**Hand-over after the visit: AC servo motor for machine-tool feed axes**

The customer builds milling machines and needs a servo motor to turn the feed screws, directly or through a toothed belt. They will take 2,000 a year.

**Performance**
- 28 Nm held at standstill, 97 Nm peak, 3000 rpm.
- Their drive has a 300 V DC link. It gives 8 V for the feedback and reads sine and cosine tracks plus RS-485 data. Position must survive a power cut over at least 3,000 turns. The drive does the stopping; no holding brake is needed.
- It also has a 24 V input that trips the axis when the motor overheats.

**Fit**
- Machine face: 130 H7 bore, four M12 screws on a 215 mm circle at 45 degrees.
- Their pulleys and couplings: 32 mm bore, 60 mm long, 10 mm keyway, pulled on with an M12 screw.
- Existing cables arrive from behind: an M45 x 1.5 power plug and a 12-pole M23 feedback plug.
- Room: 215 mm wide, 530 mm behind the machine face without the plugs, 180 mm above the shaft axis.
- 55 kg at most.

**Loads and surroundings**
- Belt pull of 2,000 N at the middle of the shaft end, with 20,000 hours of bearing life at full speed.
- Fitters shove couplings on: allow 1,000 N along the shaft.
- Still air up to 45 °C, with oil mist and coolant spray: IP65. There is no air or coolant supply for the motor, and mist has clogged every fan they ever fitted.

**Cost**
- Factory cost below 900 euros. They have been hurt by swings in raw-material prices and will ask what the motor depends on. They would rather give us length than pay for compactness.

---

Stations are millimetres behind the mounting face.

**1. What sets the size**

Standstill torque in still air sets the size, because the heat must leave through the housing and the flange. Peak torque sets the magnets' resistance to demagnetising. Belt pull sets the front bearing.

**2. Ferrite magnets and a long core**

- An induction rotor would make heat at standstill where it can hardly escape, so the rotor carries permanent magnets.
- Rare-earth magnets could roughly double the gap flux and halve the core, saving some 110 mm. The brief offers that length and asks for a low, steady price, so ferrite wins.
- The core is 225 long and 165 across, with a 102 bore, six poles and 36 slots. Each phase has 42 turns of nine 1.12 wires.
- At an estimated 3.15 mWb a pole, the motor gives 0.80 Nm/A cold and about 0.64 with magnets at 120 °C. Then 28 / 0.64 = 44 A and 97 / 0.64 = 152 A.
- A hot phase has about 0.075 ohm (27 m of 8.9 mm² copper), so the loss is 3 x 44² x 0.075 = 435 W.
- The cold motor makes about 145 V between lines at 3000 rpm. A 300 V link can give 300 / √2 = 212 V.

**3. A rotor with little cogging that holds its magnets**

- Torque ripple repeats every slot, 10 degrees. Three rotor packets stepped by 3.33 degrees cancel its main part. One sheet with three notches makes all three packets.
- The rotor's flux is steady, so its sheets are 1 mm plain steel. The stator uses 0.5 mm electrical steel.
- The 54 tiles are glued on and bandaged with glass tape, 0.5 thick. At 3000 rpm a 44 g tile pulls 0.044 x 0.0457 x 314² = 198 N. Six in a ring stress the tape to 6 x 198 / (2π x 0.5 x 25) = 15 MPa.
- The bandage measures 100.6, which leaves a gap of 0.7.

**4. Keeping the stator tight in hot aluminium**

- The housing is an aluminium extrusion, 190 over the flats. One die gives fins, hollows and screw ports; a casting would need cores for the hollows.
- A plain shrink fit of 0.1 is lost after 0.1 / (165 x 11.6e-6) = 52 K, at about 72 °C.
- So two lands, each 30 long, centre the core, and heat-conducting epoxy fills a 0.15 gap between them. It sets at 140 °C, with the housing expanded. At 115 °C the joint is still 25 x 11.6e-6 x 165 = 0.05 tight.
- The corners are open channels, so that 18 mm M12 heads sit on the flange with 2 mm to the walls.

**5. Belt pull, shoves and growth**

- The bearings' middles lie at 26.5 and 388, and the belt pulls at -30. The front one carries 2000 x 418 / 361.5 = 2,310 N, plus about 75 N of rotor weight.
- A 6308, rated at about 41 kN, lasts (41 / 2.39)³ million turns, or 28,000 hours at 3000 rpm.
- A shove toward the rear would only meet the preload spring if the front outer ring were loose. The front circlip passes the shove to the inner ring, and a retainer with three M5 screws clamps the outer one: 333 N a screw.
- The rear 6206 slides against a 200 N wave spring. Two fixed bearings would fight about 0.3 mm of growth.
- The C45 shaft sees 32 x 60,000 / (π x 32³) = 19 MPa of bending where the 32 end begins, and 15 MPa of torsion. At the keyway, taken as a 27 mm bar, torsion is 25 MPa. The circlip groove bends at 17. Even fourfold for notches, 19 is 76, against some 200 for C45 in fatigue.

**6. Feedback at the hot end**

- A bought 4096-turn optical encoder sits on a taper in the shaft's tail. A rigid mount would press growth and build error, 0.85 in all, into its small bearings. A flat spring-steel gimbal gives along the shaft and is stiff in rotation.
- The encoder needs 5 V and the drive gives 8, so a small board in the chamber is to carry a regulator and surge diodes, which aren't in the model yet.

**7. Two rear plugs and no leaks**

- The power socket's axis is 135.5 above the shaft. The feedback socket sits on the cover, 94 lower, so the plugs stay apart.
- Three 10 mm² leads rise through the housing's top and loop to the socket, which can therefore be drawn out for service. An earth lead joins its fourth pin to the housing.
- Three 140 °C switches in series, one in each phase, feed the drive's overheat input.
- Joints close metal to metal over rubber: O-rings at the spigots, and 2 mm gaskets squeezed to 1.55. Metal contact also carries the earth.
- A fluororubber lip seals the shaft. Two M4 ports serve the leak test.

**Making 2,000 a year**

- Housing: 6063 extruded, sawn, bored, milled and honed. Everything is drilled from the ends or the top.
- Front flange and rear shield: A356, gravity die cast with 2 degrees of draft on the cast recesses, then turned. The tools cost less than pressure dies, and the thick bearing hubs can be fed.
- Encoder cover, connector pad, box and socket plate: A380 die castings, machined at the joints.
- Both cores: stamped in progressive dies. Stator sheets are laser-welded, rotor sheets varnish-bonded.
- Shaft, brass balance rings and steel retainer: turned. The shaft's seats are ground.
- Slot wedges: sawn from moulded profile. Separators, gaskets and rating plate: die cut. Torque arm: laser cut. Feedback board: FR4, etched and populated.
- Bought: magnets, wire, liners, bearings, seals, encoder, sockets and screws.

**Assembly**

1. Stack the stator, fit the liners and wind the phases one after another with separators between. Add the switches, join the star point, lace and impregnate.
2. Heat the housing to 150 °C, coat the bond line, slide the stator in from the front to its stop ring, and cure.
3. Shrink on the front balance ring, then add key, packets and rear ring. Glue and bandage the magnets, magnetise and balance.
4. Fit the rear bearing, then the retainer and front bearing with their circlips. Draw up the flange.
5. Guide the rotor into the stator and screw the flange down. Add spring, rear shield and shaft seal.
6. Fit grommet, earth lug, pad and box. Draw the leads out through the box's back, click the pins into the socket and screw it on.
7. Mount the encoder, turn it to zero, plug in the board and close the cover.
8. Leak-test, seal the ports and run the motor. Add the key, rating plate and lifting eye.

For service, the encoder and board lie open once four cover screws are out. The lifting eye unscrews if a long key must pass along its channel.

**Check against the brief**

- 28 Nm at standstill in 45 °C air: 44 A by calculation. Held in the worst position, one phase carries 44 x √2 = 62 A, so the socket's 60 A pins need a higher rating. How 435 W leaves into that air is to be worked out, then the temperature tested.
- 97 Nm peak: to be tested. The field against the magnets is estimated at 330 kA/m and they stand 400. This thin margin shrinks in the cold and stays open: the buyer must name the coldest start, to set the current limit.
- 3000 rpm on 300 V: met without load, at 145 V of 212. Peak torque at full speed is to be tested, once the winding's inductance is worked out.
- Belt pull and 20,000 h: met for fatigue, 28,000 h. Grease life in the heat is to be tested.
- 1,000 N shove: met, 333 N a retainer screw (an 8.8 bears 8,000) and about 7 MPa on the circlip's groove (C45 yields above 300).
- Length behind the face: met, 477 of 530. Width: met, 192 of 215. Height above the axis: met, 160 of 180.
- Mass: met, 48 of 55 kg.
- Machine face and shaft end: met, with a 130 j6 pilot, four 14 mm holes, and a 32 k6 x 60 end with key and M12 thread. Both plugs fit by thread; the buyer's pin layouts are still to be asked.
- Feedback: met for 3,000 turns, with 4096; the 8 V supply waits for the regulator. Overheat contact: met.
- No fan or cooling supply: met. IP65: to be tested.
- Below 900 euros: not costed; quotes are needed before release. Ferrite, the extrusion, plain rotor steel and gravity dies for the two largest castings serve it. The price still depends on 6.5 kg of winding copper, on aluminium and steel, and on the magnets' lanthanum and cobalt.

Weak spots:
- The encoder chamber may reach 100 °C at rated torque. That is near the limit for nitrile, so its ageing needs a test. The encoder's own limit must be had from its maker.
- Hot magnets cost a fifth of the torque per ampere; the 44 A includes this.
- The corner channels have no room for 24 mm washers under the M12 heads. The heads' pressure on the cast flange must be worked out; 20 mm washers would fit.

design.py (build123d, millimetres) builds the pieces and their assembly, and ends with product, the parts list, where each made piece names the folder of its shop programs. Its other words: bodies: what moves as one, the first standing still; joins: how the copies of a body hold; joints: a tree, each at 0 in the pose drawn; cables: drawn only; order: each copy with the way it comes from, and how far; show: about six seconds of the product at work; stands: false if it is held, hung or bolted down; mounted: what a wall, door or bench holds; part_of: the larger machine; in_place: wound, tied or threaded where it sits; carries: the load of its use; yearly: how many are made in a year; spec: the ratings, loads, sizes and flows of such a product; drives: what moves each axis; tools: tool points with their payload; tolerances: datums, sizes and fits that matter, by piece. Part 1 of 2:

FILE: design.py
"""Permanent-magnet AC servo motor: 192 flange, six poles, 28 Nm, 3000 rpm, multiturn encoder, no brake.

Round pieces are built about their own Z, which lies along the shaft in the product.
A station is a distance behind the mounting face.
"""
from math import cos, degrees, radians, sin, tan

from build123d import *


# Threads: pitch and tap drill; clearance holes
THREAD = {2.5: (0.45, 2.05), 3: (0.5, 2.5), 4: (0.7, 3.3), 5: (0.8, 4.2), 8: (1.25, 6.8), 12: (1.75, 10.2)}
CLEAR = {3: 3.4, 4: 4.5, 5: 5.5, 8: 9}
DRILL_POINT = 140
LEAD_IN, EDGE_BREAK = 0.5, 0.4
SPIGOT_PLAY = 0.08
CAST_DRAFT, DIE_DRAFT = 2, 1.5
CORD, GROOVE_W, GROOVE_DEPTH = 2, 2.65, 1.55  # static O-ring seats
O_RING_STRETCH = 3  # on the diameter, so that a ring stays in its groove
GASKET_T, GASKET_SQUEEZED = 2, 1.55  # 50 Shore A between machined faces that close metal to metal: 22% of squeeze, 11% on the thinnest sheet
SEAL_WASHER = {4: (4.2, 7, 1), 5: (5.2, 9, 1)}  # under each screw whose hole leads inside
TOOTHED_WASHER = {3: (3.2, 6, 0.4), 5: (5.3, 10, 0.8)}  # under each screw that bonds a piece to earth
RUBBER_PRESS = 0.2

# Front flange: IEC 60072 FF215 holes round a 130 j6 pilot
FLANGE, FLANGE_T, FLANGE_CORNER, FLANGE_DRAFT = 192, 18, 18, 1
AXIS_HEIGHT = FLANGE / 2
PILOT_D, PILOT_H, PILOT_RIM_D = 130, 4, 122
DISH_D, DISH_DEPTH = 114, 2
MOUNT_PCD, MOUNT_D = 215, 14
INNER_PCD, INNER_THREAD_DEPTH = 165, 10  # M8
PIN_PCD, PIN_D, PIN_DEPTH = 83, 4, 6
POCKET_DEPTH, POCKET_CORNER = 12, 3
RING_POCKET_R, RING_RIB, DIAGONAL_RIB = (66.5, 85), 4, (10, 26)
CORNER_POCKET = [(26, 90), (66, 90), (66, 70), (57, 70)]
TIE_U, TIE_V, TIE_SEAT_D, TIE_SEAT, TIE_THREAD_DEPTH = 57.5, 80, 14, 13, 22  # M8 shield screws
REGISTER_D, SPIGOT_L, SPIGOT_BORE_D, SPIGOT_GROOVE = 166, 10, 152, 4.5
HUB_D = 116

# Bearings (bore, outside, width), shaft seal and circlips (groove, width, outside)
FRONT_BEARING, FRONT_BEARING_AT = (40, 90, 23), 15  # 6308-2RS C3
REAR_BEARING, REAR_BEARING_AT = (30, 62, 16), 380  # 6206-2RS C3
SEAL = (35, 50, 7)  # DIN 3760
SEAL_BACK_D, FRONT_RELIEF_D, FRONT_RELIEF_L = 44, 80, 3
FRONT_CLIP, REAR_CLIP, CLIP_PLAY = (37.5, 1.75, 46), (28.6, 1.5, 36), 0.1  # DIN 471
RETAINER_AT = FRONT_BEARING_AT + FRONT_BEARING[2]
RETAINER_NOSE, RETAINER_GAP, RETAINER_T, RETAINER_BORE = 2, 0.3, 7, 51  # the gap lets the nose clamp the outer ring
RETAINER_NOSE_D = FRONT_BEARING[1] - SPIGOT_PLAY
RETAINER_PCD, RETAINER_HEAD_D, RETAINER_SEAT = 103, 10, 8
HUB_END = RETAINER_AT + RETAINER_NOSE - RETAINER_GAP
SPRING_D, SPRING_BORE, SPRING_T, SPRING_WAVES, SPRING_FREE, SPRING_ROOM, SPRING_BITE = 61, 52, 0.6, 4, 4.3, 2.8, 0.2
REAR_SEAT_PLAY = 0.02  # H7: the rear bearing slides as the housing grows

# Housing
HOUSING, HOUSING_END = 190, 410
HOUSING_L = HOUSING_END - FLANGE_T
BRUSHED_EDGE = 0.2  # both ends are brushed at the bench: the housing is too long to stand in the mill
PANEL, PANEL_GROOVE_DEPTH = 71, 3
FIN_FIRST, FIN_PITCH, FIN_T, FIN_H = 45.25, 9, 3.5, 6
CHANNEL_AT, CHANNEL_R = FIN_FIRST + 2 * FIN_PITCH + FIN_T / 2, 8.5
RAW_BORE, ENTRY_BORE, STOP_BORE, STOP_L = 160, 165.3, 162.5, 3  # the whole bore is machined, with a stop ring behind the stator
LAND_L, RUN_OUT, BORE_RAMP = 30, 6, 2  # two honed lands centre the stator; between them is a bond line of 0.15
HOLLOW = [(35, 79.5, 1.5), (35, 88, 1.5), (43, 88, 3), (49.5, 84, 2), (49.5, 71, 1.5)]
EYE_OFFSET, EYE_AT, EYE_TURN, SPARE_EYE_AT, EYE_THREAD_DEPTH, EYE_SINK_D = 83.5, 292, -30, 80, 14.5, 9.5
PAD_SEAT, PAD_SEAT_R, PAD_SEAT_DEPTH = (79, 80), 7, 0.5  # milled flat and left bare, for the gasket and the earth
SEAT_V = HOUSING / 2 - PAD_SEAT_DEPTH
LEAD_SLOT, LEAD_SLOT_AT, GROMMET_WALL, GROMMET_L = (30, 24), 336, 1.5, 10
EARTH_AT, EARTH_Y, EARTH_THREAD_DEPTH = 345, -18.5, 7.5
LABEL, LABEL_T, LABEL_AT, LABEL_DROP = (76, 40), 0.2, 73, 2.5

# Stator
SHEET = 0.5
CORE_AT, CORE_L = 91, 225
CORE_END, SHEETS = CORE_AT + CORE_L, round(CORE_L / SHEET)
# The housing is shrunk on and bonded: heat-conducting epoxy fills the bond line and sets at 140 C, while the housing is 0.23 wider.
# The joint is therefore under pressure at every running temperature: at 115 C it is 0.05 tight, and holds 1000 Nm by friction alone
STATOR_D, STATOR_BORE, STATOR_SHRINK, STATOR_PACKETS = 165, 102, 0.1, 9
SLOTS, TOOTH_W, SLOT_MOUTH, SLOT_FROM, SLOT_TO, SLOT_R = 36, 3, 2.5, 52, 72, 2
WELD_NOTCHES, WELD_NOTCH_R = 6, 1.5
LINER_T, CUFF, WEDGE_T = 0.3, 3, 1.7  # the liner laps the wedge: 3.2 of creepage from wire to iron
COIL_FROM = SLOT_FROM + LINER_T + WEDGE_T
# A coil is seven turns of nine 1.12 wires, 62 mm2 of copper: it has 129 mm2 in the slot and 104 mm2 where it passes behind another phase
TIER_FROM, TIER_R, TIER_H, TIER_EDGE = COIL_FROM + 0.3, (79, 79, 70.5), (15, 15, 6.5), 1.5
SEPARATOR_T, OVERHANG, SEPARATOR_WEB = 0.5, 1.5, 3.5
HEAD_L = CUFF + sum(TIER_H) + 2 * SEPARATOR_T
COIL_GAP, JUMPER_W = 3, 3
RECESS_W, RECESS_FLARE = 14, 28  # ways for the leads along the outside of tier V
LACINGS, LACING_START, LACING_W, LACING_T = 9, 20, 2.8, 0.3
OPEN_GAPS, SWITCH_GAPS = (150, 170, 130), (30, 50, 70)  # angles between two coils of U, V and W: where the phase begins and ends, and where its switch lies
SWITCH, SWITCH_AT = (13, COIL_GAP, 4.5), (70, 70, 63.8)
TAIL_R, TAIL_ASIDE, TAIL_WIRE_D, STAR_TAIL_D, STAR_R, STAR_W, STAR_H, STAR_GRIP = 75.3, 4.5, 4.2, 5, 72.5, 11, 10, 7
LEAD_D, THIN_LEAD_D, HARNESS_D, ENCODER_CABLE_D, CABLE_BEND = 5.5, 1.2, 2.2, 3, 3.1  # bends in diameters
LEAD_L, LANE_V, LANE_PITCH, LEAD_RISE_AT, EARTH_LOOP = 300, 75.5, 5.7, 345, (310, 14, 126)  # the longest lead with its pin, and the leads' way to the power socket

# Rotor
POLES, TILES, SKEW_STEPS = 6, 9, 3
ROTOR_SHEET = 1  # the rotor's flux is steady, so its sheets are thicker than the stator's, and of plain steel
ROTOR_SHEETS = round(CORE_L / ROTOR_SHEET)
ROTOR_CORE_D, MAGNET_T, MAGNET_ARC, BANDAGE_T = 83, 8.3, 54, 0.5
TILE_PITCH, TILE_GAP, SKEW = CORE_L / TILES, 0.2, 360 / SLOTS / SKEW_STEPS
MAGNET_RIB, LIGHTENING_D, LIGHTENING_PCD = (4, 1), 8, 68.5
RING_D, RING_T, BALANCE_PCD, BALANCE_HOLES, WEIGHT_ANGLES = 98, 12, 84, 12, (30, 240)
# The core's three packets slide on at 130 C over a key, with retaining compound for the scatter of the punched bore and notch.
# Each balance ring is shrunk onto a short seat from its own end
CORE_SEAT_D, RING_SEAT_D, CORE_PRESS, RING_PRESS, BEARING_PRESS = 54, 50, 0.02, 0.08, 0.01
CORE_KEY_L, NOTCH_PLAY = 110, 0.1
COUNTER_SLOT_L, COUNTER_SLOT_WEB = 43, 5  # an empty slot beyond each end of the core key balances what the key adds on its side
RING_BORE = RING_SEAT_D - RING_PRESS

END_D, END_L, END_OVER, CENTRE_THREAD_DEPTH, END_CENTRE_D = 32, 60, 0.01, 28, 15
KEY, KEYWAY_DEPTH, KEY_PRESS, KEY_ANGLE = (45, 10, 8), 5, 0.03, -45  # DIN 6885 A in a P9 keyway
KEYWAY_W = KEY[1] - KEY_PRESS
SEAL_TRACK_END, SHOULDER_D, TAIL_D, SHAFT_END = 9, 49, 37, 402
TAPER_D, TAPER_L, TAPER_BORE_L, TAPER_DRAW, TAPER_THREAD_DEPTH, TAIL_CENTRE_D = 9.25, 11, 13, 0.2, 24, 10.5  # 1:10 encoder taper

# Rear shield, from the housing's rear face
SHIELD_D, SHIELD_T, EAR_R = 186, 9, 9.5
WEB_FRONT, WEB_BACK, CUP_D, CHAMBER_D = -20, -14, 162, 149
REAR_HUB_D, REAR_HUB_FRONT, REAR_HUB_BACK, REAR_HUB_BORE = 78, -32, -7.5, 44
COVER_SEAT_D, COVER_SEAT_L = 152, 8
RIB_T, ARM_PCD, ARM_BOSS_D, ARM_THREAD_DEPTH = 5, 102, 13, 10
BOARD, BOARD_V, BOARD_HOLES, BOARD_BOSS_D, BOARD_THREAD_DEPTH = (64, 24, 1.6), -53, 54, 9, 7.5
HEADERS = {"harness": (-10.5, -5.5, 12), "encoder": (12, -5.5, 10)}  # place on the board and ways
HEADER_PITCH, HEADER_END, HEADER_W, SHROUD_H, HEADER_H = 2, 3.3, 6.3, 6.4, 8.5  # two rows, good for the heat of the chamber

# Encoder and torque arm
ENCODER_AT, ENCODER_D, ENCODER_L, ENCODER_HUB_D, ENCODER_PCD, ENCODER_SCREW_AT = 408, 58, 40, 14, 42, 430
ENCODER_OUTLET, ENCODER_CABLE_AT = 12, 424
# The arm is a flat gimbal: four leaves from ring to frame, and four more from frame to wings.
# It is stiff in torsion, and follows 0.35 of thermal growth and 0.5 of build error along the shaft with under 5 N
ARM_T, ARM_RING_D, ARM_BORE, ARM_FRAME, ARM_FRAME_BORE = 0.5, 54, 30, (80, 81), 59
LEAF_W, LEAF_SLIT, LEAF_AT, LEAF_ROOT, LEAF_END = 1.5, 1.2, 30.5, 4, 32
ARM_SPAN, WING_W, ARM_SWING = 116, 24, 7
ARM_BOSS_TOP = ENCODER_AT - ARM_T - HOUSING_END

# Encoder cover, from the shield's rear face
COVER_AT = HOUSING_END + SHIELD_T
COVER_D, COVER_BORE, COVER_STEP, COVER_WALL, COVER_SPIGOT_L, COVER_GROOVE = 156, 145, 11, 3, 7, 2.2
DOME_D, DOME_H = 86, 41
COVER_PCD, LUG_R, LUG_H, LUG_NECK = 172, 5.5, 13, 5
TURRET_D, TURRET_TOP, TURRET_BOSS_D, TURRET_BOSS_L, TURRET_THREAD_DEPTH = 35, 42, 6, 8.5, 5.7
FEEDBACK_R, FEEDBACK_ANGLE = 50, 57  # the socket faces the rear, so that its plug lies below the power plug
FEEDBACK_HOLE, FEEDBACK_SCREWS, FEEDBACK_REBATE = 15, 19.8, 23  # M23 flange socket
FEEDBACK_FLANGE, FEEDBACK_D, FEEDBACK_L, FEEDBACK_TAIL, FEEDBACK_GASKET = (26, 3), 23, 16, 8, (15.5, 21.7)

# Power connector
BOX_AT, BOX_SCREWS, BOX_THREAD_DEPTH = 330, 60, 11
PAD, PAD_OPENING, PAD_REBATE, PAD_REBATE_R = (78, 74, 11), 48, 57, 8
BASE, BASE_T, FOOT_R, RELIEF_D = 70, 5, 2, 10.4  # the foot's blend is relieved round each screw
BOX, BOX_H, BOX_BEND, BOX_EDGE, BOX_LEAN, BOX_BACK = 55, 54.5, 5, 4, 7.5, 25.5
NOSE, CROWN_W, CROWN_EDGE, CROWN_ROOT = (8.5, 7), 34, 1.8, 2  # the bevel over the front, and the crown between the two shoulders
SLOPE, SLOPE_MIDDLE = 41, (-7, 39)
BOX_WALL, BOX_BACK_WALL, SHOULDER_T, ROOM_EDGE = 3, 4.5, 6.5, 1.5
BOX_RIB_AT, BOX_RIB_W, RIB_DRAFT = 16.3, 4.4, 0.8  # two ribs keep the socket's screw holes blind
PORTS, PORT_SEAT_D, PORT_SEAT = 42.6, 8, 0.3  # an M4 port in each shoulder, for the air and the gauge of the leak test; a screw on a copper washer seals it
SOCKET_Z, SOCKET_HOLE, SOCKET_REBATE, SOCKET_SCREWS, SOCKET_THREAD_DEPTH = 30, 34, 42.5, 37, 6.4
PLATE, PLATE_T, PLATE_NECK, PLATE_NECK_L = 49, 10, 46.5, 2
SOCKET_FLANGE, SOCKET_FLANGE_T, SOCKET_CORNER, SOCKET_PLAY = 45, 3, 3, 0.2  # the socket's square flange lies in a pocket of the plate
PLATE_SEAT = PLATE_T - SOCKET_FLANGE_T
SOCKET_D, SOCKET_L, SOCKET_FLOOR, SOCKET_NECK_D, SOCKET_NECK_L = 45, 21.5, 3, 34, 9
SOCKET_RING, SOCKET_GROOVE = (37, 1.5), (2, 1.15)  # O-ring under the flange
# Each crimp barrel lies in a chamber of its own: 6.5 of creepage at least from a phase to the shell and to a signal pin
INSERT_D, INSERT_BACK, INSERT_FACE, INSERT_PRESS, CHAMBER_PLAY = 31, -12, 6, 0.06, 0.2
POWER_PINS, SIGNAL_PINS, BARREL_BACK, BARREL_END = 14, 13, -8, 2
POWER_PIN, SIGNAL_PIN = (3.6, 7), (1.6, 2.6)  # pin and crimp barrel
EARTH_LINK, EARTH_LINK_AT, EARTH_PIN_ANGLE = (2, 4), -3, -45  # joins the earth pin to the shell
LUG_T, LUG_W, LUG_BARREL_D, LUG_BARREL = 1.2, 10, 7, (7, 16)

TIE_PLACES = [(a * TIE_U, b * TIE_V) for a in (1, -1) for b in (1, -1)]
SEAT_Z = AXIS_HEIGHT + SEAT_V
BOX_Z = SEAT_Z + PAD[2]
SOCKET_AT, SOCKET_V = BOX_AT + BOX_BACK + PLATE_T, BOX_Z + SOCKET_Z - AXIS_HEIGHT
SLOPE_PLANE = Plane((SLOPE_MIDDLE[0], 0, SLOPE_MIDDLE[1]), (cos(radians(SLOPE)), 0, sin(radians(SLOPE))), (-sin(radians(SLOPE)), 0, cos(radians(SLOPE))))
PORT_PLANE = SLOPE_PLANE.offset(-PORT_SEAT)
UP = (Align.CENTER, Align.CENTER, Align.MIN)
DOWN = (Align.CENTER, Align.CENTER, Align.MAX)


# Sketches and features that several pieces share

def lean(height, angle=CAST_DRAFT):
    return height * tan(radians(angle))


def polar(radius, angle):
    return radius * cos(radians(angle)), radius * sin(radians(angle))


def circle_of(pcd, count, start=0):
    return [polar(pcd / 2, start + 360 * k / count) for k in range(count)]


def square_of(pitch):
    return [(a * pitch / 2, b * pitch / 2) for a, b in ((1, 1), (-1, 1), (-1, -1), (1, -1))]


def outline(corners, plane=Plane.XY):
    """A closed sketch through corners (x, y) or (x, y, corner radius)."""
    if sum(a[0] * b[1] - a[1] * b[0] for a, b in zip(corners, [*corners[1:], corners[0]])) < 0:
        corners = corners[::-1]
    with BuildSketch(plane) as sketch:
        Polygon(*[c[:2] for c in corners], align=None)
        for radius in sorted({c[2] for c in corners if len(c) > 2}):
            spots = [Vector(c[:2]) for c in corners if len(c) > 2 and c[2] == radius]
            fillet([v for v in sketch.vertices() if any((Vector(v) - s).length < 1e-4 for s in spots)], radius)
    return sketch.sketch


def half_section(corners):
    """Half of a round piece's section: corners (radius, z)."""
    return outline(corners, Plane.XZ)


def ring_section(bore, outside, z0, z1, edge=0):
    a, b = bore / 2, outside / 2
    if not edge:
        return half_section([(a, z0), (b, z0), (b, z1), (a, z1)])
    return half_section([(a + edge, z0), (b - edge, z0), (b, z0 + edge), (b, z1 - edge), (b - edge, z1), (a + edge, z1), (a, z1 - edge), (a, z0 + edge)])


def drill_depth(size, thread_depth):
    return thread_depth + 3 * THREAD[size][0]


def point_length(d):
    return d / 2 / tan(radians(DRILL_POINT / 2))


def blind_hole(d, depth):
    with BuildPart() as hole:
        revolve(half_section([(0, 0), (d / 2, 0), (d / 2, -depth), (0, -depth - point_length(d))]), Axis.Z)
    return hole.part


def tapped_hole(size, depth):
    with BuildPart() as hole:
        add(blind_hole(THREAD[size][1], drill_depth(size, depth)))
        Cylinder(size / 2, depth, align=DOWN)
    return hole.part


def spigot(d, root, tip, groove):
    """Corners of a spigot from its root to its tip, with an O-ring groove that begins at a distance from the root."""
    r, way = (d - SPIGOT_PLAY) / 2, 1 if tip > root else -1
    a, b = root + way * groove, root + way * (groove + GROOVE_W)
    return [(r, root), (r, a), (d / 2 - GROOVE_DEPTH, a), (d / 2 - GROOVE_DEPTH, b), (r, b), (r, tip - way * LEAD_IN), (r - LEAD_IN, tip)]


# Front flange

def flange_outline(z):
    with BuildSketch(Plane.XY.offset(z)) as sketch:
        Rectangle(FLANGE, FLANGE)
        chamfer(sketch.vertices(), FLANGE_CORNER)
    return sketch.sketch


def flange_mouths():
    """One ring pocket and one corner pocket, at the mounting face."""
    inner, outer = RING_POCKET_R
    beside = [Vector(polar(r, 45)) + Vector(polar(w / 2, -45)) for r, w in zip(RING_POCKET_R, DIAGONAL_RIB)]
    way = beside[1] - beside[0]
    with BuildSketch() as mouths:
        Circle(outer)
        Circle(inner, mode=Mode.SUBTRACT)
        Polygon((inner / 2, RING_RIB / 2), (FLANGE, RING_RIB / 2), beside[1] + way, beside[0] - way, align=None, mode=Mode.INTERSECT)
        Polygon(*CORNER_POCKET[::-1], align=None)
        fillet(mouths.vertices(), POCKET_CORNER)
    return mouths.sketch


def flange_pockets():
    """The sixteen cast pockets of the mounting face."""
    pockets = []
    for mouth in flange_mouths().faces():
        with BuildPart() as pocket:
            extrude(mouth, POCKET_DEPTH, dir=(0, 0, 1), taper=CAST_DRAFT)
            fillet(pocket.edges().group_by(Axis.Z)[-1], 1)
        twin = mirror(pocket.part, Plane.YZ, mode=Mode.PRIVATE)
        pockets += [Rot(0, 0, a) * p for a in range(0, 360, 90) for p in (pocket.part, twin)]
    return pockets


def flange_back():
    """Cast corners of the trough between the spigot and the bearing hub, from the outside in."""
    return [(SPIGOT_BORE_D / 2, FLANGE_T + SPIGOT_L), (SPIGOT_BORE_D / 2 - lean(SPIGOT_L), FLANGE_T, 3),
            (HUB_D / 2 + lean(HUB_END - FLANGE_T), FLANGE_T, 4), (HUB_D / 2, HUB_END)]


def flange_dish():
    return [(PILOT_RIM_D / 2, -PILOT_H), (DISH_D / 2, DISH_DEPTH), (SEAL[1] / 2 + LEAD_IN, DISH_DEPTH), (SEAL[1] / 2, DISH_DEPTH + LEAD_IN), (SEAL[1] / 2, DISH_DEPTH + SEAL[2])]


def flange_bore():
    seat, relief = FRONT_BEARING[1] / 2, FRONT_BEARING_AT - FRONT_RELIEF_L
    return [(seat + LEAD_IN, HUB_END), (seat, HUB_END - LEAD_IN), (seat, FRONT_BEARING_AT), (FRONT_RELIEF_D / 2, FRONT_BEARING_AT), (FRONT_RELIEF_D / 2, relief), (SEAL_BACK_D / 2, relief)]


def flange_sinks():
    """Diameter, places and station of the drilled mouths on the mounting side whose edges are broken."""
    return [(MOUNT_D, circle_of(MOUNT_PCD, 4, 45), 0), (8, circle_of(INNER_PCD, 4, 45), 0), (PIN_D, circle_of(PIN_PCD, 4), DISH_DEPTH)]


def make_front_flange():
    with BuildPart() as flange:
        extrude(flange_outline(FLANGE_T), -FLANGE_T, taper=FLANGE_DRAFT)
        chamfer(flange.edges().filter_by(Plane.XY), EDGE_BREAK)
        Hole(PILOT_D / 2 - 1)
        revolve(half_section([(PILOT_D / 2, 0), (PILOT_D / 2, FLANGE_T - 1), (REGISTER_D / 2 - 2, FLANGE_T - 1), (REGISTER_D / 2 - 2, FLANGE_T),
                         *spigot(REGISTER_D, FLANGE_T, FLANGE_T + SPIGOT_L, SPIGOT_GROOVE), *flange_back(), *flange_bore(), (SEAL_BACK_D / 2, DISH_DEPTH + SEAL[2]),
                         *flange_dish()[::-1], (PILOT_D / 2 - LEAD_IN, -PILOT_H), (PILOT_D / 2, LEAD_IN - PILOT_H)]), Axis.Z)
        add(flange_pockets(), mode=Mode.SUBTRACT)
        face = flange.faces().filter_by(Plane.XY).filter_by_position(Axis.Z, -0.01, 0.01).sort_by(SortBy.AREA)[-1]
        chamfer([edge for wire in face.inner_wires() if len(wire.edges()) > 2 for edge in wire.edges()], EDGE_BREAK)
        with Locations(circle_of(MOUNT_PCD, 4, 45)):
            Hole(MOUNT_D / 2)
        with Locations(TIE_PLACES):
            Hole(CLEAR[8] / 2)
            Cylinder(TIE_SEAT_D / 2, TIE_SEAT, align=UP, mode=Mode.SUBTRACT)
        with Locations(circle_of(RETAINER_PCD, 3)):
            Hole(CLEAR[5] / 2)
            Cylinder(RETAINER_HEAD_D / 2, RETAINER_SEAT, align=UP, mode=Mode.SUBTRACT)
        with Locations([Location((*p, 0), (180, 0, 0)) for p in circle_of(INNER_PCD, 4, 45)]):
            add(tapped_hole(8, INNER_THREAD_DEPTH), mode=Mode.SUBTRACT)
        with Locations([Location((*p, DISH_DEPTH), (180, 0, 0)) for p in circle_of(PIN_PCD, 4)]):
            add(blind_hole(PIN_D, PIN_DEPTH), mode=Mode.SUBTRACT)
        for d, places, z in flange_sinks():
            with Locations([(*p, z) for p in places]):
                Cone(d / 2 + EDGE_BREAK, 0, d / 2 + EDGE_BREAK, align=UP, mode=Mode.SUBTRACT)
        with Locations([(*p, FLANGE_T) for p in circle_of(MOUNT_PCD, 4, 45)]):
            Cone(0, MOUNT_D / 2 + EDGE_BREAK, MOUNT_D / 2 + EDGE_BREAK, align=DOWN, mode=Mode.SUBTRACT)
    return flange.part


def make_bearing_retainer():
    nose, back = RETAINER_NOSE_D / 2, RETAINER_NOSE + RETAINER_T
    with BuildPart() as retainer:
        revolve(half_section([(FRONT_RELIEF_D / 2, 0), (nose - LEAD_IN, 0), (nose, LEAD_IN), (nose, RETAINER_NOSE), (HUB_D / 2, RETAINER_NOSE), (HUB_D / 2, back - 1), (HUB_D / 2 - 1, back),
                         (RETAINER_BORE / 2, back), (RETAINER_BORE / 2, RETAINER_NOSE), (FRONT_RELIEF_D / 2, RETAINER_NOSE)]), Axis.Z)
        with Locations(circle_of(RETAINER_PCD, 3)):
            Hole(5 / 2)
    return retainer.part


# Housing

def housing_profile():
    """The extruded section: four panels, 24 fins, four corner channels, eight hollows and four screw ports."""
    top, root, edge = HOUSING / 2, HOUSING / 2 - FIN_H, PANEL / 2
    eighth = [(edge, top, 1.5), (edge + 1, top - PANEL_GROOVE_DEPTH, 0.8), (edge + 3.5, top - PANEL_GROOVE_DEPTH, 1.5), (FIN_FIRST - FIN_T / 2, top, 1.5)]
    for k in range(2):
        a = FIN_FIRST + k * FIN_PITCH + FIN_T / 2
        b = a + FIN_PITCH - FIN_T
        eighth += [(a, top, 1.2), (a + 0.5, root, 2), (b - 0.5, root, 2), (b, top, 1.2)]
    eighth.append((CHANNEL_AT, top, 1.2))
    quarter = [*eighth, (CHANNEL_AT, CHANNEL_AT, CHANNEL_R), *[(v, u, r) for u, v, r in eighth[::-1]]]
    half = quarter + [(v, -u, r) for u, v, r in quarter]
    with BuildSketch() as profile:
        add(outline(half + [(-u, -v, r) for u, v, r in half]))
        Circle(RAW_BORE / 2, mode=Mode.SUBTRACT)
        with PolarLocations(0, 4):
            add(outline(HOLLOW), mode=Mode.SUBTRACT)
            add(outline([(-u, v, r) for u, v, r in HOLLOW]), mode=Mode.SUBTRACT)
        with Locations(TIE_PLACES):
            Circle(THREAD[8][1] / 2, mode=Mode.SUBTRACT)
    return profile.sketch


def on_top(station, across, height=SEAT_V):
    """A place on the housing whose z points out of its top."""
    return Location((across, height, station - FLANGE_T), (-90, 0, 0))


def housing_lands():
    """From and to, along the housing, of the two lands on which the stator is shrunk."""
    start, end = CORE_AT - FLANGE_T, CORE_END - FLANGE_T - RUN_OUT
    return [(start, start + LAND_L), (end - LAND_L, end)]


def housing_bore():
    """Corners (radius, z) from front to rear: register, entry, land, bond line, land, run-out, stop ring, room for the leads, register."""
    entry, seat, stop, end = ENTRY_BORE / 2, (STATOR_D - STATOR_SHRINK) / 2, STOP_BORE / 2, CORE_END - FLANGE_T
    mouth = [(REGISTER_D / 2 + 0.7, 0), (REGISTER_D / 2, 2), (REGISTER_D / 2, SPIGOT_L + 2), (entry, SPIGOT_L + 2 + BORE_RAMP)]
    (a, b), (c, d) = housing_lands()
    return [*mouth, (entry, a - BORE_RAMP), (seat, a), (seat, b), (entry, b + BORE_RAMP), (entry, c - BORE_RAMP), (seat, c), (seat, d), (entry, d), (entry, end),
            (stop, end), (stop, end + STOP_L), (entry, end + STOP_L + BORE_RAMP), *[(r, HOUSING_L - z) for r, z in mouth[::-1]]]


def make_housing():
    with BuildPart() as housing:
        extrude(housing_profile(), HOUSING_L)
        chamfer([edge for end in housing.faces().filter_by(Plane.XY) for edge in end.outer_wire().edges()], BRUSHED_EDGE)
        revolve(half_section([(0, 0), *housing_bore(), (0, HOUSING_L)]), Axis.Z, mode=Mode.SUBTRACT)
        with BuildSketch(Plane(on_top(BOX_AT, 0))):
            RectangleRounded(*PAD_SEAT, PAD_SEAT_R, rotation=90)
        extrude(amount=PAD_SEAT_DEPTH, mode=Mode.SUBTRACT)
        with Locations([(*p, z) for z in (TIE_THREAD_DEPTH / 2, HOUSING_L - TIE_THREAD_DEPTH / 2) for p in TIE_PLACES]):
            Cylinder(8 / 2, TIE_THREAD_DEPTH, mode=Mode.SUBTRACT)
        with Locations([on_top(BOX_AT + x, y) for x, y in square_of(BOX_SCREWS)]):
            add(tapped_hole(5, BOX_THREAD_DEPTH), mode=Mode.SUBTRACT)
        with Locations(on_top(EARTH_AT, EARTH_Y)):
            add(tapped_hole(5, EARTH_THREAD_DEPTH), mode=Mode.SUBTRACT)
        with Locations(on_top(EYE_AT, EYE_OFFSET, CHANNEL_AT), on_top(SPARE_EYE_AT, -EYE_OFFSET, CHANNEL_AT)):
            add(tapped_hole(8, EYE_THREAD_DEPTH), mode=Mode.SUBTRACT)
            Cone(0, EYE_SINK_D / 2, EYE_SINK_D / 2, align=DOWN, mode=Mode.SUBTRACT)
        with BuildSketch(Plane(on_top(LEAD_SLOT_AT, 0))):
            SlotOverall(*LEAD_SLOT, rotation=90)
        extrude(amount=-20, mode=Mode.SUBTRACT)
    return housing.part


def make_rating_plate():
    with BuildPart() as plate:
        with BuildSketch():
            RectangleRounded(*LABEL, 1.5)
        extrude(amount=LABEL_T)
    return plate.part


def make_lifting_eye():
    """DIN 580 M8."""
    with BuildPart() as eye:
        with Locations(Location((0, 0, 18.1), (90, 0, 0))):
            Torus(14, 3.9)
        revolve(half_section([*shank(8, 13), (10, 0), (10, 3), (6, 6), (0, 6)]), Axis.Z)
    return eye.part


# Stator

def slot_side(r):
    """Half the slot's width at a radius: the teeth are parallel."""
    return lean(r, 180 / SLOTS) - TOOTH_W / 2


def slot_corners(start, inset=0):
    end = SLOT_TO - inset
    side = [(start, slot_side(start) - inset), (end, slot_side(end) - inset, SLOT_R - inset)]
    return [*side, *[(c[0], -c[1], *c[2:]) for c in side[::-1]]]


def slot_punch():
    mouth = [(STATOR_BORE / 2 - 1.5, SLOT_MOUTH / 2), (SLOT_FROM, SLOT_MOUTH / 2)]
    return [*mouth, *slot_corners(SLOT_FROM), *[(x, -y) for x, y in mouth[::-1]]]


def make_stator_lamination():
    with BuildPart() as lamination:
        with BuildSketch():
            Circle(STATOR_D / 2)
            Circle(STATOR_BORE / 2, mode=Mode.SUBTRACT)
            with PolarLocations(0, SLOTS, 180 / SLOTS):
                add(outline(slot_punch()), mode=Mode.SUBTRACT)
            with PolarLocations(STATOR_D / 2, WELD_NOTCHES, 180 / WELD_NOTCHES):
                Circle(WELD_NOTCH_R, mode=Mode.SUBTRACT)
        extrude(amount=SHEET)
    return lamination.part


def tier_start(phase):
    """How far from the core a phase's end turns begin."""
    return CUFF + sum(TIER_H[:phase]) + phase * SEPARATOR_T


def tier_end(phase):
    return tier_start(phase) + TIER_H[phase]


def phase_slots(phase):
    return [360 / SLOTS * (k + 0.5) for k in range(SLOTS) if (k // 2 - 1) % 3 == phase]


def coil_gaps(phase):
    """The angles at which two coils of a phase lie side by side."""
    return [a + 180 / SLOTS for a in phase_slots(phase)[::2]]


def later_slots(phase):
    """The slots whose wires pass through this phase's tier."""
    return [a for later in range(phase + 1, 3) for a in phase_slots(later)]


def make_slot_liner(phase):
    """Folded in under the tooth tips, and long enough to sleeve its wires through the earlier phases' tiers."""
    with BuildPart() as liner:
        with BuildSketch(Plane.XY.offset(-tier_start(phase))):
            add(outline(slot_corners(SLOT_FROM)))
            add(outline(slot_corners(SLOT_FROM + LINER_T, LINER_T)), mode=Mode.SUBTRACT)
            Rectangle(COIL_FROM, SLOT_MOUTH, align=(Align.MIN, Align.CENTER), mode=Mode.SUBTRACT)
        extrude(amount=CORE_L + 2 * tier_start(phase))
    return liner.part


def wedge_corners():
    """The wedge fills the liner from its folded lips to the wires."""
    foot, back = slot_side(SLOT_FROM + LINER_T) - LINER_T, slot_side(COIL_FROM) - LINER_T
    return [(-WEDGE_T / 2, -foot), (WEDGE_T / 2, -back), (WEDGE_T / 2, back), (-WEDGE_T / 2, foot)]


def make_slot_wedge():
    with BuildPart() as wedge:
        extrude(outline(wedge_corners()), CORE_L + 2 * CUFF)
    return wedge.part


def recesses(inset=0):
    """Six ways for the leads, over the slots of phase U."""
    floor, half, depth = TIER_R[2] + inset, RECESS_W / 2 - inset / 2, TIER_R[0] - TIER_R[2] + 2 * OVERHANG
    flare = half + lean(depth, RECESS_FLARE)
    with BuildSketch() as ways:
        for angle in coil_gaps(0):
            add(outline([(floor, -half, 1), (floor + depth, -flare), (floor + depth, flare), (floor, half, 1)]), rotation=angle)
    return ways.sketch


def tail_angle(phase, side):
    """Where one end of a phase leaves its tier, beside the open gap."""
    return OPEN_GAPS[phase] + side * degrees(TAIL_ASIDE / TAIL_R)


def star_angles():
    return tail_angle(0, 1), tail_angle(1, -1)


def make_phase(phase):
    near, far, high = tier_start(phase), tier_end(phase), TIER_H[phase]
    with BuildPart() as winding:
        for z, rear in ((-far, False), (CORE_L + near, True)):
            revolve(half_section([(r, h, TIER_EDGE) for r, h in ((TIER_FROM, z), (TIER_R[phase], z), (TIER_R[phase], z + high), (TIER_FROM, z + high))]), Axis.Z)
            with BuildSketch(Plane.XY.offset(z - 1)):
                for angle in coil_gaps(phase):
                    start = TIER_FROM + JUMPER_W if rear and angle != OPEN_GAPS[phase] else SLOT_FROM
                    add(outline([(r, side * COIL_GAP / 2) for r, side in ((start, -1), (STATOR_D / 2, -1), (STATOR_D / 2, 1), (start, 1))]), rotation=angle)
                for angle in later_slots(phase):
                    add(outline(slot_corners(SLOT_FROM)), rotation=angle)
                if phase == 1:
                    add(recesses())
            extrude(amount=high + 2, mode=Mode.SUBTRACT)
        with BuildSketch(Plane.XY.offset(TIER_EDGE - far)):
            with Locations([Rot(0, 0, a) for a in phase_slots(phase)]):
                add(outline(slot_corners(COIL_FROM, LINER_T)))
        extrude(amount=CORE_L + 2 * (far - TIER_EDGE))
        if phase < 2:
            with Locations((*polar(TAIL_R, star_angles()[phase]), CORE_L + far)):
                Cylinder(TAIL_WIRE_D / 2, HEAD_L + STAR_GRIP - far, align=UP)
    return winding.part


def make_inner_separator():
    """Between the end turns of U and V, standing out past both, with fingers between the liners."""
    with BuildPart() as separator:
        with BuildSketch():
            Circle(TIER_R[0] + OVERHANG)
            Circle(COIL_FROM - OVERHANG, mode=Mode.SUBTRACT)
            add(recesses(OVERHANG), mode=Mode.SUBTRACT)
            for angle in later_slots(0):
                add(outline(slot_corners(SLOT_FROM)), rotation=angle, mode=Mode.SUBTRACT)
        extrude(amount=SEPARATOR_T)
    return separator.part


def make_outer_separator():
    """Between the end turns of V and W, with a lobe round each pair of liners."""
    lobe, half = SLOT_TO + SEPARATOR_WEB + 0.5, 2 * slot_side(SLOT_TO) + TOOTH_W / 2 + SEPARATOR_WEB
    with BuildPart() as separator:
        with BuildSketch():
            Circle(TIER_R[2] + OVERHANG)
            for angle in coil_gaps(2):
                add(outline([(COIL_FROM, -half), (lobe, -half, 5), (lobe, half, 5), (COIL_FROM, half)]), rotation=angle)
            Circle(COIL_FROM - OVERHANG, mode=Mode.SUBTRACT)
            for angle in later_slots(1):
                add(outline(slot_corners(SLOT_FROM)), rotation=angle, mode=Mode.SUBTRACT)
        extrude(amount=SEPARATOR_T)
    return separator.part


def make_lacing():
    """One turn of tape round the three tiers and over the separators' edges."""
    def loop(t):
        inner, outer = COIL_FROM - OVERHANG - t, TIER_R[0] + OVERHANG + t
        return half_section([(TIER_FROM - t, CUFF - t), (TIER_R[0] + t, CUFF - t), (outer, tier_end(0)), (outer, tier_start(1)), (TIER_R[1] + t, tier_end(1) + t), (TIER_R[2] + t, HEAD_L + t),
                             (TIER_FROM - t, HEAD_L + t), (inner, tier_start(2)), (inner, tier_end(0))])
    with BuildPart() as lacing:
        extrude(loop(LACING_T), LACING_W / 2, both=True)
        extrude(loop(0), LACING_W / 2, both=True, mode=Mode.SUBTRACT)
    return lacing.part


def make_star_sleeve():
    """The splice lies on the last coil of W, and takes the sleeved tails of U and V."""
    a, b = (Vector(polar(STAR_R, angle)) for angle in star_angles())
    with BuildPart() as sleeve:
        with BuildSketch(Plane.XY.offset(HEAD_L)):
            SlotCenterPoint((a + b) / 2, b, STAR_W)
        extrude(amount=STAR_H)
        fillet(sleeve.edges().group_by(Axis.Z)[-1], 2)
        for phase, angle in enumerate(star_angles()):
            with Locations((*polar(TAIL_R, angle), tier_end(phase))):
                Cylinder(STAR_TAIL_D / 2, HEAD_L + 1 - tier_end(phase), align=UP)
                Cylinder(TAIL_WIRE_D / 2 + 0.02, HEAD_L + STAR_GRIP - tier_end(phase), align=UP, mode=Mode.SUBTRACT)
    return sleeve.part


def make_thermal_switch():
    with BuildPart() as switch:
        Box(*SWITCH)
        fillet(switch.edges().filter_by(Axis.X), 0.5)
    return switch.part


# Rotor

def shaft_outline():
    """Corners (radius, station) of the shaft from the drive end to the tail, without the circlip grooves."""
    end, track, front, rear = (END_D + END_OVER) / 2, SEAL[0] / 2, (FRONT_BEARING[0] + BEARING_PRESS) / 2, (REAR_BEARING[0] + BEARING_PRESS) / 2
    seat, ring, first, last = (CORE_SEAT_D + CORE_PRESS) / 2, RING_SEAT_D / 2, CORE_AT - RING_T, CORE_END + RING_T
    return [(end - 1, -END_L), (end, 1 - END_L), (end, 0), (track - 0.6, 0), (track, 1.5), (track, SEAL_TRACK_END), (front - LEAD_IN, SEAL_TRACK_END), (front, SEAL_TRACK_END + LEAD_IN),
            (front, RETAINER_AT), (SHOULDER_D / 2, RETAINER_AT), (SHOULDER_D / 2, first - 3), (ring, first - 1), (ring, CORE_AT), (seat, CORE_AT),
            (seat, CORE_END - 2), (seat - 0.7, CORE_END), (ring, CORE_END), (ring, last + 1), (ring - 0.7, last + 3), (TAIL_D / 2, last + 8), (TAIL_D / 2, REAR_BEARING_AT), (rear, REAR_BEARING_AT),
            (rear, SHAFT_END - 1), (rear - 1, SHAFT_END)]


def clip_grooves():
    """Diameter, first station and width of the two circlip grooves."""
    front, rear = FRONT_CLIP[1] + CLIP_PLAY, REAR_CLIP[1] + CLIP_PLAY
    return [(FRONT_CLIP[0], FRONT_BEARING_AT - front, front), (REAR_CLIP[0], REAR_BEARING_AT + REAR_BEARING[2], rear)]


def taper_radius(depth):
    return (TAPER_D - depth / 10) / 2


def keyways():
    """Shaft diameter, middle station and length of the keyways for the pulley and for the core, and of the two slots that balance the core key."""
    middle, aside = CORE_AT + CORE_L / 2, (CORE_KEY_L + COUNTER_SLOT_L) / 2 + COUNTER_SLOT_WEB
    return [(END_D, -END_L / 2, KEY[0]), (CORE_SEAT_D, middle, CORE_KEY_L), *[(CORE_SEAT_D, middle + way * aside, COUNTER_SLOT_L) for way in (-1, 1)]]


def make_shaft():
    with BuildPart() as shaft:
        revolve(half_section([(0, -END_L), *shaft_outline(), (0, SHAFT_END)]), Axis.Z)
        for d, z, width in clip_grooves():
            revolve(ring_section(d, CORE_SEAT_D, z, z + width), Axis.Z, mode=Mode.SUBTRACT)
        with Locations(Location((0, 0, -END_L), (180, 0, 0))):
            add(tapped_hole(12, CENTRE_THREAD_DEPTH), mode=Mode.SUBTRACT)
            Cone(0, END_CENTRE_D / 2, END_CENTRE_D / 2 / tan(radians(30)), align=DOWN, mode=Mode.SUBTRACT)
        with Locations((0, 0, SHAFT_END)):
            add(tapped_hole(5, TAPER_THREAD_DEPTH), mode=Mode.SUBTRACT)
            Cone(taper_radius(TAPER_BORE_L), taper_radius(0), TAPER_BORE_L, align=DOWN, mode=Mode.SUBTRACT)
            Cone(0, TAIL_CENTRE_D / 2, TAIL_CENTRE_D / 2 / tan(radians(30)), align=DOWN, mode=Mode.SUBTRACT)
        for d, middle, length in keyways():
            with BuildSketch(Plane.YZ.offset(d / 2 - KEYWAY_DEPTH)):
                with Locations((0, middle)):
                    SlotOverall(length, KEYWAY_W, rotation=90)
            extrude(amount=KEY[2], mode=Mode.SUBTRACT)
    return shaft.part


def make_key(length):
    with BuildPart() as key:
        with BuildSketch(Plane.YZ):
            SlotOverall(length, KEY[1], rotation=90)
        extrude(amount=KEY[2])
        chamfer(key.edges().group_by(Axis.X)[-1], 0.4)
    return key.part


def notch_angle(packet):
    """Each packet lies on the key with another of its three notches, which set the steps of the skew."""
    return 180 / POLES + 360 * packet / SKEW_STEPS - SKEW * (packet - 1)


def make_rotor_lamination():
    notch = CORE_SEAT_D / 2 - KEYWAY_DEPTH + KEY[2] + 2 * NOTCH_PLAY
    with BuildPart() as lamination:
        with BuildSketch():
            Circle(ROTOR_CORE_D / 2)
            with PolarLocations(ROTOR_CORE_D / 2, POLES, 180 / POLES):
                RectangleRounded(2 * MAGNET_RIB[1], MAGNET_RIB[0], 0.4)
            Circle(CORE_SEAT_D / 2, mode=Mode.SUBTRACT)
            with Locations([Rot(0, 0, notch_angle(packet)) for packet in range(SKEW_STEPS)]):
                RectangleRounded(notch, KEY[1] + NOTCH_PLAY, 0.4, align=(Align.MIN, Align.CENTER), mode=Mode.SUBTRACT)
            with Locations(circle_of(LIGHTENING_PCD, POLES)):
                Circle(LIGHTENING_D / 2, mode=Mode.SUBTRACT)
        extrude(amount=ROTOR_SHEET)
    return lamination.part


def make_magnet():
    with BuildPart() as magnet:
        with BuildSketch():
            Circle(ROTOR_CORE_D / 2 + MAGNET_T)
            Circle(ROTOR_CORE_D / 2, mode=Mode.SUBTRACT)
            Polygon((0, 0), polar(ROTOR_CORE_D, -MAGNET_ARC / 2), polar(ROTOR_CORE_D, MAGNET_ARC / 2), align=None, mode=Mode.INTERSECT)
        extrude(amount=TILE_PITCH - TILE_GAP)
    return magnet.part


def make_bandage():
    over = ROTOR_CORE_D + 2 * MAGNET_T
    with BuildPart() as bandage:
        revolve(ring_section(over, over + 2 * BANDAGE_T, 0, CORE_L), Axis.Z)
    return bandage.part


def make_balance_ring():
    with BuildPart() as ring:
        revolve(ring_section(RING_BORE, RING_D, 0, RING_T, LEAD_IN), Axis.Z)
        with Locations(circle_of(BALANCE_PCD, BALANCE_HOLES)):
            Hole(5 / 2)
    return ring.part


# Bearings, seals and clips

def bearing_sizes(size):
    """Radius of the ball circle, of a ball, and of the inner and outer ring's shoulders."""
    middle, ball = (size[0] + size[1]) / 4, 0.15 * (size[1] - size[0])
    return middle, ball, middle - 0.75 * ball, middle + 0.75 * ball


def make_inner_ring(size):
    middle, ball, shoulder, _ = bearing_sizes(size)
    with BuildPart() as ring:
        revolve(ring_section(size[0], 2 * shoulder, 0, size[2], LEAD_IN), Axis.Z)
        with Locations((0, 0, size[2] / 2)):
            Torus(middle, ball + 0.05, mode=Mode.SUBTRACT)
    return ring.part


def make_outer_ring(size):
    middle, ball, inner, shoulder = bearing_sizes(size)
    with BuildPart() as ring:
        revolve(ring_section(2 * shoulder, size[1], 0, size[2], LEAD_IN), Axis.Z)
        for z in (0.7, size[2] - 2.5):
            revolve(ring_section(2 * inner + 0.1, 2 * shoulder + 1, z, z + 1.8), Axis.Z)
        with Locations((0, 0, size[2] / 2)):
            Torus(middle, ball)
    return ring.part


def make_circlip(clip):
    groove, t, outside = clip
    with BuildPart() as circlip:
        with BuildSketch():
            with Locations((-1, 0)):
                Circle(outside / 2)
            with Locations((groove / 2 + 2.6, 3.8), (groove / 2 + 2.6, -3.8)):
                Circle(2.9)
                Circle(1.1, mode=Mode.SUBTRACT)
            Circle(groove / 2, mode=Mode.SUBTRACT)
            Rectangle(outside, 2.4, align=(Align.MIN, Align.CENTER), mode=Mode.SUBTRACT)
        extrude(amount=t)
    return circlip.part


def make_wave_spring():
    rise = SPRING_ROOM + SPRING_BITE - SPRING_T
    heights = (0, 0.25, 0.75, 1, 1, 0.75, 0.25, 0)
    with BuildPart() as spring:
        for wave in range(SPRING_WAVES):
            cuts = []
            for k in range(9):
                z = rise * heights[k % 8]
                cuts.append(Rot(0, 0, 360 * (wave + k / 8) / SPRING_WAVES) * ring_section(SPRING_BORE, SPRING_D, z, z + SPRING_T))
            loft(cuts, ruled=True)
    return spring.part


def make_shaft_seal():
    shaft, outside, width = SEAL[0] / 2, (SEAL[1] + RUBBER_PRESS) / 2, SEAL[2]
    with BuildPart() as seal:
        revolve(half_section([(shaft + 0.1, 0), (shaft + 2, 0), (shaft + 2.5, 0.6), (outside - 2.5, 0.6), (outside - 2, 0), (outside, 0), (outside, width - LEAD_IN), (outside - LEAD_IN, width), (outside - 1.8, width),
                         (outside - 1.8, 2.2), (shaft + 2.2, 2.2), (shaft + 2.2, 6), (shaft + 0.6, 6), (shaft - 0.2, 4.8), (shaft + 0.8, 2.2), (shaft + 0.1, 0.8)]), Axis.Z)
    return seal.part


def o_ring_bore(seat):
    return round(seat - 2 * GROOVE_DEPTH)


def make_o_ring(bore, cord):
    with BuildPart() as ring:
        Torus((bore + cord) / 2, cord / 2)
    return ring.part


# Rear shield

def shield_outline(z=0):
    with BuildSketch(Plane.XY.offset(z)) as sketch:
        Circle(SHIELD_D / 2)
        for u, v in TIE_PLACES:
            SlotCenterPoint((0.9 * u, 0.9 * v), (u, v), 2 * EAR_R)
        fillet([v for v in sketch.vertices() if abs(Vector(v.X, v.Y).length - SHIELD_D / 2) < 1e-3 and abs(v.Y) > 1], 3)
    return sketch.sketch

def shield_front():
    """Cast corners of the side toward the winding, from the spigot to the hub."""
    return [(CUP_D / 2, -SPIGOT_L), (CUP_D / 2 - lean(-WEB_FRONT - SPIGOT_L), WEB_FRONT, 5), (REAR_HUB_D / 2 + lean(WEB_FRONT - REAR_HUB_FRONT), WEB_FRONT, 4), (REAR_HUB_D / 2, REAR_HUB_FRONT)]


def shield_chamber():
    """Cast corners of the encoder chamber, from the hub to the cover's seat."""
    floor = SHIELD_T - COVER_SEAT_L
    return [(REAR_HUB_D / 2, REAR_HUB_BACK), (REAR_HUB_D / 2 + lean(REAR_HUB_BACK - WEB_BACK), WEB_BACK, 3), (CHAMBER_D / 2 - lean(floor - WEB_BACK), WEB_BACK, 3), (CHAMBER_D / 2, floor)]


def shield_bore():
    seat, floor = (REAR_BEARING[1] + REAR_SEAT_PLAY) / 2, REAR_BEARING_AT + REAR_BEARING[2] + SPRING_ROOM - HOUSING_END
    return [(seat + LEAD_IN, REAR_HUB_FRONT), (seat, REAR_HUB_FRONT + LEAD_IN), (seat, floor), (REAR_HUB_BORE / 2, floor), (REAR_HUB_BORE / 2, REAR_HUB_BACK)]


def shield_cover_seat():
    r, floor = COVER_SEAT_D / 2, SHIELD_T - COVER_SEAT_L
    return [(r, floor), (r, SHIELD_T - 1.5), (r + 0.55, SHIELD_T)]


def board_places():
    return [(way * BOARD_HOLES / 2, BOARD_V) for way in (1, -1)]


def shield_fittings(stock=0):
    """Ribs on both sides of the web, and the bosses for the torque arm and the board."""
    middle = (WEB_FRONT + WEB_BACK) / 2
    with BuildPart() as fittings:
        for angle in range(0, 360, 60):
            for end, start, length in ((WEB_BACK + 4, REAR_HUB_D / 2 - 3, CHAMBER_D / 2 + 2), (WEB_FRONT - 7, REAR_HUB_D / 2 - 3, CHAMBER_D / 2 - 6)):
                if end > middle and angle in (240, 300):
                    continue  # the board's bosses stand here
                with BuildSketch(Plane.XY.offset(middle)):
                    with Locations(polar((start + length) / 2, angle)):
                        SlotOverall(length - start, RIB_T, rotation=angle)
                extrude(amount=end - middle, taper=CAST_DRAFT + 1)
        for places, d, top in ((circle_of(ARM_PCD, 2), ARM_BOSS_D, ARM_BOSS_TOP), (board_places(), BOARD_BOSS_D, REAR_HUB_BACK)):
            with Locations([(*p, middle) for p in places]):
                Cone(d / 2 + lean(top - middle), d / 2 - lean(stock), top + stock - middle, align=UP)
    return fittings.part.solids()


def make_rear_shield():
    with BuildPart() as shield:
        extrude(shield_outline(), SHIELD_T, taper=CAST_DRAFT)
        Hole(CUP_D / 2 - 1)
        revolve(half_section([*spigot(REGISTER_D, 0, -SPIGOT_L, SPIGOT_GROOVE), *shield_front(), *shield_bore(), *shield_chamber(), *shield_cover_seat(), (CUP_D / 2, SHIELD_T), (CUP_D / 2, 0)]), Axis.Z)
        add(shield_fittings())
        with Locations(TIE_PLACES):
            Hole(CLEAR[8] / 2)
        with Locations(circle_of(COVER_PCD, 4, 45)):
            Hole(5 / 2)
        with Locations([(*p, ARM_BOSS_TOP) for p in circle_of(ARM_PCD, 2)]):
            add(tapped_hole(4, ARM_THREAD_DEPTH), mode=Mode.SUBTRACT)
        with Locations([(*p, REAR_HUB_BACK) for p in board_places()]):
            add(tapped_hole(3, BOARD_THREAD_DEPTH), mode=Mode.SUBTRACT)
    return shield.part


# Feedback

def make_encoder_body():
    r, bore = ENCODER_D / 2, ENCODER_HUB_D / 2 + 0.05
    with BuildPart() as body:
        revolve(half_section([(bore, 0), (r - 1, 0), (r, 1), (r, 19), (r - 0.5, 19), (r - 0.5, ENCODER_L, 3), (bore, ENCODER_L), (bore, 16.5), (24, 16.5), (24, 13.5), (bore + 4, 13.5), (bore + 4, 12), (bore, 12)]), Axis.Z)
        with Locations((0, -r, ENCODER_OUTLET)):
            Box(14, 8, 5)
        with Locations([Location((*p, 0), (180, 0, 0)) for p in circle_of(ENCODER_PCD, 4, 45)]):
            Cylinder(3 / 2, 8, align=DOWN, mode=Mode.SUBTRACT)
    return body.part


def make_encoder_shaft():
    """The hollow taper shaft with its code disc."""
    hub, mouth, seat = ENCODER_HUB_D / 2, SHAFT_END - ENCODER_AT, ENCODER_SCREW_AT - ENCODER_AT
    with BuildPart() as shaft:
        revolve(half_section([(2.7, mouth - TAPER_L), (taper_radius(TAPER_L - TAPER_DRAW), mouth - TAPER_L), (taper_radius(-2 - TAPER_DRAW), mouth + 2), (hub, mouth + 2), (hub, 12.05), (hub + 3, 12.05), (hub + 3, 14.3), (23, 14.3), (23, 15.7),
                         (hub + 3, 15.7), (hub + 3, 16.45), (hub, 16.45), (hub, ENCODER_L - 1), (4.75, ENCODER_L - 1), (4.75, seat), (2.7, seat)]), Axis.Z)
    return shaft.part


def arm_slots():
    with BuildSketch() as slots:
        for angle in (0, 180):
            with BuildLine(mode=Mode.PRIVATE) as path:
                CenterArc((0, 0), ARM_PCD / 2, angle - ARM_SWING, 2 * ARM_SWING)
            SlotArc(path.wire(), CLEAR[4])
    return slots.sketch


def arm_quarter():
    """Ring's tab, inner leaf, frame, outer leaf and wing, from the axis outward."""
    post, bar = ARM_FRAME[0] / 2, ARM_FRAME[1] / 2
    under, over, leaf = LEAF_AT - LEAF_W / 2, LEAF_AT + LEAF_W / 2, post + LEAF_SLIT
    wing = leaf + LEAF_W + LEAF_SLIT
    with BuildSketch() as quarter:
        add(outline([(0, over + LEAF_SLIT), (LEAF_END, over + LEAF_SLIT), (LEAF_END, under - LEAF_SLIT), (3 * LEAF_ROOT, under - LEAF_SLIT), (3 * LEAF_ROOT, 0), (post, 0), (post, over + LEAF_SLIT),
                     (leaf, over + LEAF_SLIT), (leaf, 0), (ARM_SPAN / 2, 0), (ARM_SPAN / 2, WING_W / 2, 3), (wing, WING_W / 2, 1), (wing, LEAF_ROOT), (leaf + LEAF_W, LEAF_ROOT), (leaf + LEAF_W, bar, 3), (0, bar)]))
        Circle(ARM_FRAME_BORE / 2, mode=Mode.SUBTRACT)
        add(outline([(0, ARM_BORE / 2), (LEAF_ROOT, ARM_BORE / 2), (LEAF_ROOT, under), (LEAF_END, under), (LEAF_END, over), (0, over)]))
    return quarter.sketch


def make_torque_arm():
    with BuildPart() as arm:
        with BuildSketch():
            add(arm_quarter())
            mirror(about=Plane.YZ)
            mirror(about=Plane.XZ)
            Circle(ARM_RING_D / 2)
            Circle(ARM_BORE / 2, mode=Mode.SUBTRACT)
            with Locations(circle_of(ENCODER_PCD, 4, 45)):
                Circle(CLEAR[3] / 2, mode=Mode.SUBTRACT)
            add(arm_slots(), mode=Mode.SUBTRACT)
        extrude(amount=ARM_T)
    return arm.part


def make_feedback_board():
    with BuildPart() as board:
        with BuildSketch():
            RectangleRounded(*BOARD[:2], 3)
            with GridLocations(BOARD_HOLES, 0, 2, 1):
                Circle(1.6, mode=Mode.SUBTRACT)
        extrude(amount=BOARD[2])
    return board.part


def make_header(ways):
    """A shrouded, keyed header with its plug in it."""
    length = (ways / 2 - 1) * HEADER_PITCH + 2 * HEADER_END
    with BuildPart() as header:
        Box(length, HEADER_W, SHROUD_H, align=UP)
        Box(length - 2, HEADER_W - 2, HEADER_H, align=UP)
        with Locations((0, -HEADER_W / 2, 2)):
            Box(length / 3, 0.8, HEADER_H, align=UP, mode=Mode.SUBTRACT)
    return header.part


def cover_outside():
    """Cast corners of the cover's outside, from the rim to the axis."""
    dome = DOME_D / 2
    return [(COVER_D / 2, 0), (COVER_D / 2 - lean(COVER_STEP), COVER_STEP, 3), (dome, COVER_STEP, 1), (dome - lean(DOME_H - COVER_STEP), DOME_H, 6), (0, DOME_H)]


def cover_lugs():
    with BuildSketch() as lugs:
        with PolarLocations(0, 4, 45):
            add(outline([(COVER_BORE / 2 + 1, -LUG_NECK / 2, 1.5), (COVER_PCD / 2, -LUG_NECK / 2), (COVER_PCD / 2, LUG_NECK / 2), (COVER_BORE / 2 + 1, LUG_NECK / 2, 1.5)]))
        with Locations(circle_of(COVER_PCD, 4, 45)):
            Circle(LUG_R)
    return lugs.sketch


def on_turret(z):
    """A place on the feedback socket's axis, with x pointing away from the shaft."""
    return Location((*polar(FEEDBACK_R, FEEDBACK_ANGLE), z), (0, 0, FEEDBACK_ANGLE))


def turret_outline(z, d):
    with BuildSketch(Plane(on_turret(z))) as sketch:
        SlotCenterPoint((-FEEDBACK_R / 2, 0), (0, 0), d)
    return sketch.sketch


def cover_fittings(stock=0):
    """Four screw lugs, and the turret that carries the feedback socket."""
    with BuildPart() as fittings:
        extrude(cover_lugs(), LUG_H, taper=DIE_DRAFT)
        extrude(turret_outline(DOME_H, TURRET_D + 1), COVER_STEP - 1 - DOME_H, taper=-DIE_DRAFT)
        with Locations(on_turret(DOME_H)):
            Cone(TURRET_D / 2 + lean(TURRET_TOP - DOME_H, 10), TURRET_D / 2 - lean(stock, 10), TURRET_TOP + stock - DOME_H, align=UP)
    return fittings.part.solids()


def cover_room():
    step, dome, top = COVER_STEP - COVER_WALL, DOME_D / 2 - COVER_WALL, DOME_H - COVER_WALL
    with BuildPart() as room:
        extrude(turret_outline(top - 0.5, TURRET_D + 1 - 2 * COVER_WALL), 0.5 - top, taper=-CAST_DRAFT)
        fillet(room.edges().group_by(Axis.Z)[-1], 1)
        with BuildSketch(Plane(on_turret(TURRET_TOP - TURRET_BOSS_L))):  # bosses that keep the socket's screw holes blind
            for x, y in square_of(FEEDBACK_SCREWS):
                SlotCenterPoint((x, 1.5 * y), (x, y), TURRET_BOSS_D)
        extrude(amount=TURRET_BOSS_L, taper=-5, mode=Mode.SUBTRACT)
        revolve(half_section([(0, -COVER_SPIGOT_L), (COVER_BORE / 2, -COVER_SPIGOT_L), (COVER_BORE / 2 - lean(step + COVER_SPIGOT_L, 3), step, 1), (dome, step, 4), (dome - lean(top - step), top, 3), (0, top)]), Axis.Z)
    return room.part


def make_encoder_cover():
    with BuildPart() as cover:
        revolve(half_section([(0, -COVER_SPIGOT_L), *spigot(COVER_SEAT_D, 0, -COVER_SPIGOT_L, COVER_GROOVE)[::-1], *cover_outside()]), Axis.Z)
        add(cover_fittings())
        add(cover_room(), mode=Mode.SUBTRACT)
        with Locations(circle_of(COVER_PCD, 4, 45)):
            Hole(CLEAR[5] / 2)
        with Locations(on_turret(TURRET_TOP)):
            Cylinder(FEEDBACK_HOLE / 2, TURRET_BOSS_L, align=DOWN, mode=Mode.SUBTRACT)
            Cylinder(FEEDBACK_REBATE / 2, GASKET_SQUEEZED, align=DOWN, mode=Mode.SUBTRACT)
            with Locations(square_of(FEEDBACK_SCREWS)):
                add(tapped_hole(2.5, TURRET_THREAD_DEPTH), mode=Mode.SUBTRACT)
    return cover.part
